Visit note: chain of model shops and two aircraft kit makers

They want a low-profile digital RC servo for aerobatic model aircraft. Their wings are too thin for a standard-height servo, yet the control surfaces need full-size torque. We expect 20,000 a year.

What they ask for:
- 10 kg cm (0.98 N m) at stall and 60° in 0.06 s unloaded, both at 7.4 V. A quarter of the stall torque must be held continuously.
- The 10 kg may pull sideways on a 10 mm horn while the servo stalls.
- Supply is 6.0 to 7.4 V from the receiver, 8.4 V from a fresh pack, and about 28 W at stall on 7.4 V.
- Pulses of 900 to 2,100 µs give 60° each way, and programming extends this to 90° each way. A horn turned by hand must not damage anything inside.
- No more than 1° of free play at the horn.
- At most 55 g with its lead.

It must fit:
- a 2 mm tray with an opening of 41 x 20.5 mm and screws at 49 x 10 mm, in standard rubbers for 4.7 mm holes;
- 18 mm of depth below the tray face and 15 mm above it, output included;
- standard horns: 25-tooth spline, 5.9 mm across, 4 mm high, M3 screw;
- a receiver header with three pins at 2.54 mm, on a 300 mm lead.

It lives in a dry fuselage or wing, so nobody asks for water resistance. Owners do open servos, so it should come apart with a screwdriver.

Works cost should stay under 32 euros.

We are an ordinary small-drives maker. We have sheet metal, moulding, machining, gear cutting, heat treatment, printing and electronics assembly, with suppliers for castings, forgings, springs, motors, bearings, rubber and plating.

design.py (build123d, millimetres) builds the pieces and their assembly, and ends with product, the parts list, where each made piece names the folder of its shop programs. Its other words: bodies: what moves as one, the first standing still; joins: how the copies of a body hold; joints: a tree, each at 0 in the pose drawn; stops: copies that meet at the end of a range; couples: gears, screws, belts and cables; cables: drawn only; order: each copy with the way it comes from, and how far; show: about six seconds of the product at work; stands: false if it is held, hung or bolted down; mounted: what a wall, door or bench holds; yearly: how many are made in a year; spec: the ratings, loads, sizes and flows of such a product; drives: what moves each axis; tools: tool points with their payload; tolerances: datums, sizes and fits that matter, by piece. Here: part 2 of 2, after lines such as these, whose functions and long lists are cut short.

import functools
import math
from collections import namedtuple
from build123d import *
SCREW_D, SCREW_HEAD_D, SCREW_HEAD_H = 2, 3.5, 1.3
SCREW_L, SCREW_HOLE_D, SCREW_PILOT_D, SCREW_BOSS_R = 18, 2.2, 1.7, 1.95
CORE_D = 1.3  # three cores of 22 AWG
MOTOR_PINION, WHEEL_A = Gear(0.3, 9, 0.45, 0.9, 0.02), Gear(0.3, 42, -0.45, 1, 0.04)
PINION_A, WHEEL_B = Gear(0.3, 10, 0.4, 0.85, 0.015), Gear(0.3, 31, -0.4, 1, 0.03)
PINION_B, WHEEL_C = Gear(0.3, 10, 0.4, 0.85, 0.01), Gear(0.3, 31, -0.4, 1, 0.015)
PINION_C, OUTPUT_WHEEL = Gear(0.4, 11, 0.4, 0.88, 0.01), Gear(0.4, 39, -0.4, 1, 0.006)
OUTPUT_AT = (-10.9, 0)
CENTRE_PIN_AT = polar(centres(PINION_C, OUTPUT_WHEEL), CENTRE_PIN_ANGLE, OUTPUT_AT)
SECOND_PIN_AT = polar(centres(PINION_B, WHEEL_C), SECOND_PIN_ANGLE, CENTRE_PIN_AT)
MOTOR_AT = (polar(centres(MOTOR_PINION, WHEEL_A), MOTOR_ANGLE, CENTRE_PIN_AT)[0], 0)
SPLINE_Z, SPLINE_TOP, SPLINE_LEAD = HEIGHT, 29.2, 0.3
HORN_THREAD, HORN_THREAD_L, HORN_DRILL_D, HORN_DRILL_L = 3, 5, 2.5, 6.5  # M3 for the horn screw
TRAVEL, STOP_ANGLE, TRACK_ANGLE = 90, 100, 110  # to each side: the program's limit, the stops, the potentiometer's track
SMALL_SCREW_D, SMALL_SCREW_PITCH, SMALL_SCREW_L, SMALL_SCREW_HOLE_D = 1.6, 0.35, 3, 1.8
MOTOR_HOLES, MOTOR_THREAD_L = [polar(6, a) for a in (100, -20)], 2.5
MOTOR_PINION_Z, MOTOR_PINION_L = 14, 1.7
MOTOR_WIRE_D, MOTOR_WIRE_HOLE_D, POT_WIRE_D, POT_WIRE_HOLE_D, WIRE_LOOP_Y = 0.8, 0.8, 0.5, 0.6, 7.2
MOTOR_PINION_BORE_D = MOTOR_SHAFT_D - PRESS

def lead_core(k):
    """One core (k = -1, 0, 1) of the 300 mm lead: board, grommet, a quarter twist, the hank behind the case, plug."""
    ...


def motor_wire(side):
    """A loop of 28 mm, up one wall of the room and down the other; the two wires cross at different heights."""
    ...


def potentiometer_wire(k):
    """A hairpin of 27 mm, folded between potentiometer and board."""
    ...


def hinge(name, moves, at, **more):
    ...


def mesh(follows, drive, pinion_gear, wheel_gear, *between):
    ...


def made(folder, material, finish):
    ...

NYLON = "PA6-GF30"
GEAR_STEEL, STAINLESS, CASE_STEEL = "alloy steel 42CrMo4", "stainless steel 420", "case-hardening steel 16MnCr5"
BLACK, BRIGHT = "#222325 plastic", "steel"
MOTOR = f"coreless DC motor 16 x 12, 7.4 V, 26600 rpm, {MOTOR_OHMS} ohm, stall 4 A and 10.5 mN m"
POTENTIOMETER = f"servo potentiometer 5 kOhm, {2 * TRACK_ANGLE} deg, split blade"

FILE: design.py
BEARING = "ball bearing MR106 6x10x2.5, open, greased, clearance MC5"
SMALL_SCREW = f"ISO7045 M{SMALL_SCREW_D}x{SMALL_SCREW_L}"
UP, DOWN = [0, 0, 1], [0, 0, -1]

product = {
    "name": "Low-profile digital servo, 10 kg cm",
    "yearly": 20000,
    "pieces": {
        "Middle case": made("middle_case", "aluminium 6061-T6", "#1488dc anodised aluminium"),
        "Top cover": made("top_cover", NYLON, BLACK),
        "Bottom cover": made("bottom_cover", NYLON, BLACK),
        "Label": made("label", "PET", "#121112 plastic"),
        "Output gear": made("output_gear", STAINLESS, "#cfc6b2 steel"),
        "Wheel C": made("wheel_c", CASE_STEEL, BRIGHT),
        "Pinion C": made("pinion_c", CASE_STEEL, BRIGHT),
        "Wheel B": made("wheel_b", CASE_STEEL, BRIGHT),
        "Pinion B": made("pinion_b", CASE_STEEL, BRIGHT),
        "Wheel A": made("wheel_a", CASE_STEEL, BRIGHT),
        "Pinion A": made("pinion_a", CASE_STEEL, BRIGHT),
        "Motor pinion": made("motor_pinion", GEAR_STEEL, BRIGHT),
        "Pin bush": made("pin_bush", "brass C360", "brass"),
        "Small pin bush": made("small_pin_bush", "brass C360", "brass"),
        "Centre pin": made("centre_pin", "bearing steel 100Cr6", BRIGHT),
        "Second pin": made("second_pin", "bearing steel 100Cr6", BRIGHT),
        "Control board": made("control_board", "FR4", "green"),
        "Board pad": made("board_pad", "foam", "dark grey foam"),
        "Grommet": made("grommet", "rubber NBR", "black rubber"),
        "Stop pin": made("stop_pin", GEAR_STEEL, BRIGHT),
        "Bearing inner ring": {"bought": BEARING, "material": "bearing steel 100Cr6", "finish": BRIGHT, "grams": 0.2},
        "Bearing outer ring": {"bought": BEARING, "material": "bearing steel 100Cr6", "finish": BRIGHT, "grams": 0.4},
        "Motor": {"bought": MOTOR, "material": "steel", "finish": "zinc steel", "grams": 12.5,
                  "threads": [{"male": False, "d": SMALL_SCREW_D, "pitch": SMALL_SCREW_PITCH, "from": [*at, 0], "to": [*at, -MOTOR_THREAD_L]}
                              for at in MOTOR_HOLES]},
        "Motor rotor": {"bought": MOTOR, "material": "steel", "finish": BRIGHT, "grams": 1.3},
        "Potentiometer": {"bought": POTENTIOMETER, "material": "PBT-GF30", "finish": "black plastic", "grams": 1.2},
        "Potentiometer shaft": {"bought": POTENTIOMETER, "material": "acetal (POM)", "finish": "white plastic", "grams": 0.2},
        "Motor screw": {"bought": SMALL_SCREW},
        "Potentiometer screw": {"bought": SMALL_SCREW},
        "Case screw": {"bought": "pan head tapping screw 2x18, JIS B 1122, cross recess", "material": "steel", "finish": "blackened steel",
                       "threads": [{"male": True, "d": SCREW_D, "pitch": -0.6, "from": [0, 0, 0], "to": [0, 0, -SCREW_L]}]},
        "Plug": {"bought": "servo plug, JR type, 3 sockets at 2.54, 4 A peak, on a 300 mm lead of 22 AWG", "material": "PA6", "finish": "black plastic", "grams": 0.6},
    },
    "bodies": {
        "case": ["Middle case-1"],
        "output shaft": ["Output gear-1", "Stop pin-1", "Bearing outer ring-1", "Bearing inner ring-2", "Potentiometer shaft-1"],
        "gear C": ["Wheel C-1", "Pinion C-1"],
        "gear B": ["Wheel B-1", "Pinion B-1"],
        "gear A": ["Wheel A-1", "Pinion A-1"],
        "rotor": ["Motor rotor-1", "Motor pinion-1"],
    },
    "joins": [
        *[[f"Wheel {g}-1", f"Pinion {g}-1", "press"] for g in "ABC"],
        ["Motor pinion-1", "Motor rotor-1", "press"],
        ["Stop pin-1", "Output gear-1", "press"],
        ["Bearing outer ring-1", "Output gear-1", "press"],
        ["Bearing inner ring-2", "Output gear-1", "press"],
        ["Centre pin-1", "Middle case-1", "press"],
        ["Pin bush-1", "Top cover-1", "press"],
        ["Small pin bush-1", "Top cover-1", "press"],
        *[[f"Motor screw-{n}", "Motor-1", "glue"] for n in (1, 2)],  # thread-locker
        *[[f"Potentiometer screw-{n}", "Middle case-1", "glue"] for n in (1, 2)],  # thread-locker
        ["Label-1", "Top cover-1", "glue"],
        ["Board pad-1", "Bottom cover-1", "glue"],
    ],
    "joints": [
        hinge("output", "output shaft", OUTPUT_AT, range=[-TRAVEL, TRAVEL]),
        hinge("gear C", "gear C", CENTRE_PIN_AT),
        hinge("gear B", "gear B", SECOND_PIN_AT),
        hinge("gear A", "gear A", CENTRE_PIN_AT),
        hinge("rotor", "rotor", MOTOR_AT),
    ],
    # The drive stays 10 deg short of the stops; they keep a horn that is turned by hand from forcing the potentiometer.
    "stops": [{"joint": "output", "at": end, "between": ["Stop pin-1", "Top cover-1"]} for end in (-STOP_ANGLE, STOP_ANGLE)],
    # Teeth and pins get a PTFE-filled synthetic grease (friction 0.1) before the top cover goes on; the grease is no piece
    "couples": [
        mesh("gear C", "output", PINION_C, OUTPUT_WHEEL, "Pinion C-1", "Output gear-1"),
        mesh("gear B", "gear C", PINION_B, WHEEL_C, "Pinion B-1", "Wheel C-1"),
        mesh("gear A", "gear B", PINION_A, WHEEL_B, "Pinion A-1", "Wheel B-1"),
        mesh("rotor", "gear A", MOTOR_PINION, WHEEL_A, "Motor pinion-1", "Wheel A-1"),
    ],
    # Through the bridge the stalled motor takes 3.8 A and gives 10 mN m; x 159, that is 0.98 N m even at the 62 % of a train that has lost its grease,
    # and a quarter of it for good. 26,600 rpm / 159 = 60 deg in 0.06 s.
    "drives": [{"joint": "output", "by": ["Motor-1", "Motor rotor-1"], "rated": 0.25, "peak": 0.98, "speed": 1000, "brake": False}],
    "tools": [{"on": "Output gear-1", "at": [*OUTPUT_AT, SPLINE_TOP], "payload_kg": 10}],
    # Rails: VBAT, 6.0 to 7.4 V (8.4 at most) and 3.9 A at most, from the receiver by the red and brown cores to J1;
    #        +3V3, 10 mA, from the regulator U2 for the controller U1 and the potentiometer.
    # Command: 900 to 2100 us pulses (60 deg each way; 90 at most) by the orange core to J1.1 and through R5 to U1.
    # Motor: bridge Q1 to Q4 (interlocked; it drives or short-brakes, and is limited to 3.9 A by the shunt R6), J2, the red and blue wires of 24 AWG.
    # Feedback: the potentiometer's three wires to J3, its wiper to U1's converter.
    # U1's program closes the position loop and cuts back after 1.2 s of stall, or in a hot case. There is no holding brake and no stop button.
    # The five inner wires are soldered with the board beside the case and fold in behind it; the lead is soldered flat on its underside.
    "cables": [
        *[{"d": CORE_D, "finish": f"{colour} plastic", "through": lead_core(k)} for k, colour in ((-1, "orange"), (0, "red"), (1, "brown"))],
        *[{"d": MOTOR_WIRE_D, "finish": f"{colour} plastic", "through": motor_wire(side)} for side, colour in ((1, "red"), (-1, "blue"))],
        *[{"d": POT_WIRE_D, "finish": f"{colour} plastic", "through": potentiometer_wire(k)} for k, colour in enumerate(("red", "white", "black"))],
    ],
    "order": [
        {"put": ["Middle case-1"]},
        # The potentiometer is set to the middle of its track, which turns its blade to the output gear's slot.
        {"put": ["Potentiometer-1", "Potentiometer shaft-1"], "from": DOWN, "travel": 20},
        {"put": ["Potentiometer screw-1", "Potentiometer screw-2"], "from": DOWN, "travel": 15},
        {"put": ["Second pin-1"], "from": UP, "travel": 10},
        {"group": "first gear", "steps": [{"put": ["Pinion A-1"]}, {"put": ["Wheel A-1"], "from": DOWN, "travel": 5}]},
        {"put": ["@first gear"], "from": [0, -1, 0], "travel": 18},
        {"put": ["Centre pin-1"], "from": UP, "travel": 15},
        {"group": "motor", "steps": [{"put": ["Motor-1", "Motor rotor-1"]}, {"put": ["Motor pinion-1"], "from": UP, "travel": 5}]},
        {"put": ["@motor"], "from": DOWN, "travel": 18},
        {"put": ["Motor screw-1", "Motor screw-2"], "from": UP, "travel": 15},
        {"group": "output", "steps": [
            {"put": ["Output gear-1"]},
            {"put": ["Stop pin-1"], "from": UP, "travel": 12},
            {"put": ["Bearing inner ring-1", "Bearing outer ring-1"], "from": DOWN, "travel": 6},
            {"put": ["Bearing inner ring-2", "Bearing outer ring-2"], "from": UP, "travel": 10}]},
        {"put": ["@output"], "from": UP, "travel": 12},
        {"group": "second gear", "steps": [{"put": ["Wheel B-1"]}, {"put": ["Pinion B-1"], "from": UP, "travel": 5}]},
        {"put": ["@second gear"], "from": UP, "travel": 15},
        {"group": "third gear", "steps": [{"put": ["Pinion C-1"]}, {"put": ["Wheel C-1"], "from": UP, "travel": 5}]},
        {"put": ["@third gear"], "from": UP, "travel": 15},
        {"group": "top", "steps": [
            {"put": ["Top cover-1"]},
            {"put": ["Pin bush-1", "Small pin bush-1"], "from": DOWN, "travel": 15}]},
        {"put": ["@top"], "from": UP, "travel": 22},
        {"put": ["Grommet-1"], "from": DOWN, "travel": 8},
        {"put": ["Control board-1"], "from": DOWN, "travel": 8},
        {"group": "base", "steps": [{"put": ["Bottom cover-1"]}, {"put": ["Board pad-1"], "from": UP, "travel": 6}]},
        {"put": ["@base"], "from": DOWN, "travel": 8},
        {"put": [f"Case screw-{n}" for n in (1, 2, 3, 4)], "from": DOWN, "travel": 22},
        {"put": ["Label-1"], "from": UP, "travel": 8},
        {"put": ["Plug-1"], "from": UP, "travel": 10},
    ],
    "show": [{"move": {"output": angle}, "seconds": seconds} for angle, seconds in ((60, 1), (-60, 1.5), (TRAVEL, 1.3), (-TRAVEL, 1.4), (0, 0.8))],
    # The press fit alone carries the motor's torque, so the pinion's bore is held closely.
    "tolerances": {"Motor pinion": {"features": [{"at": [0, 0, MOTOR_PINION_L / 2], "d": MOTOR_PINION_BORE_D, "size": "H7"}]}},
    "stands": False,
    "mounted": ["Top cover-1"],
    "spec": {"grams": 45, "volts": 7.4, "watts": 28, "mates": [["Output gear-1", f"M{HORN_THREAD}"]],
             "loads": [{"joint": "output", "newton_metres": 0.98},
                       {"on": "Output gear-1", "newtons": 98, "way": [0, 1, 0], "at": [*OUTPUT_AT, SPLINE_TOP - 1]}]},
}
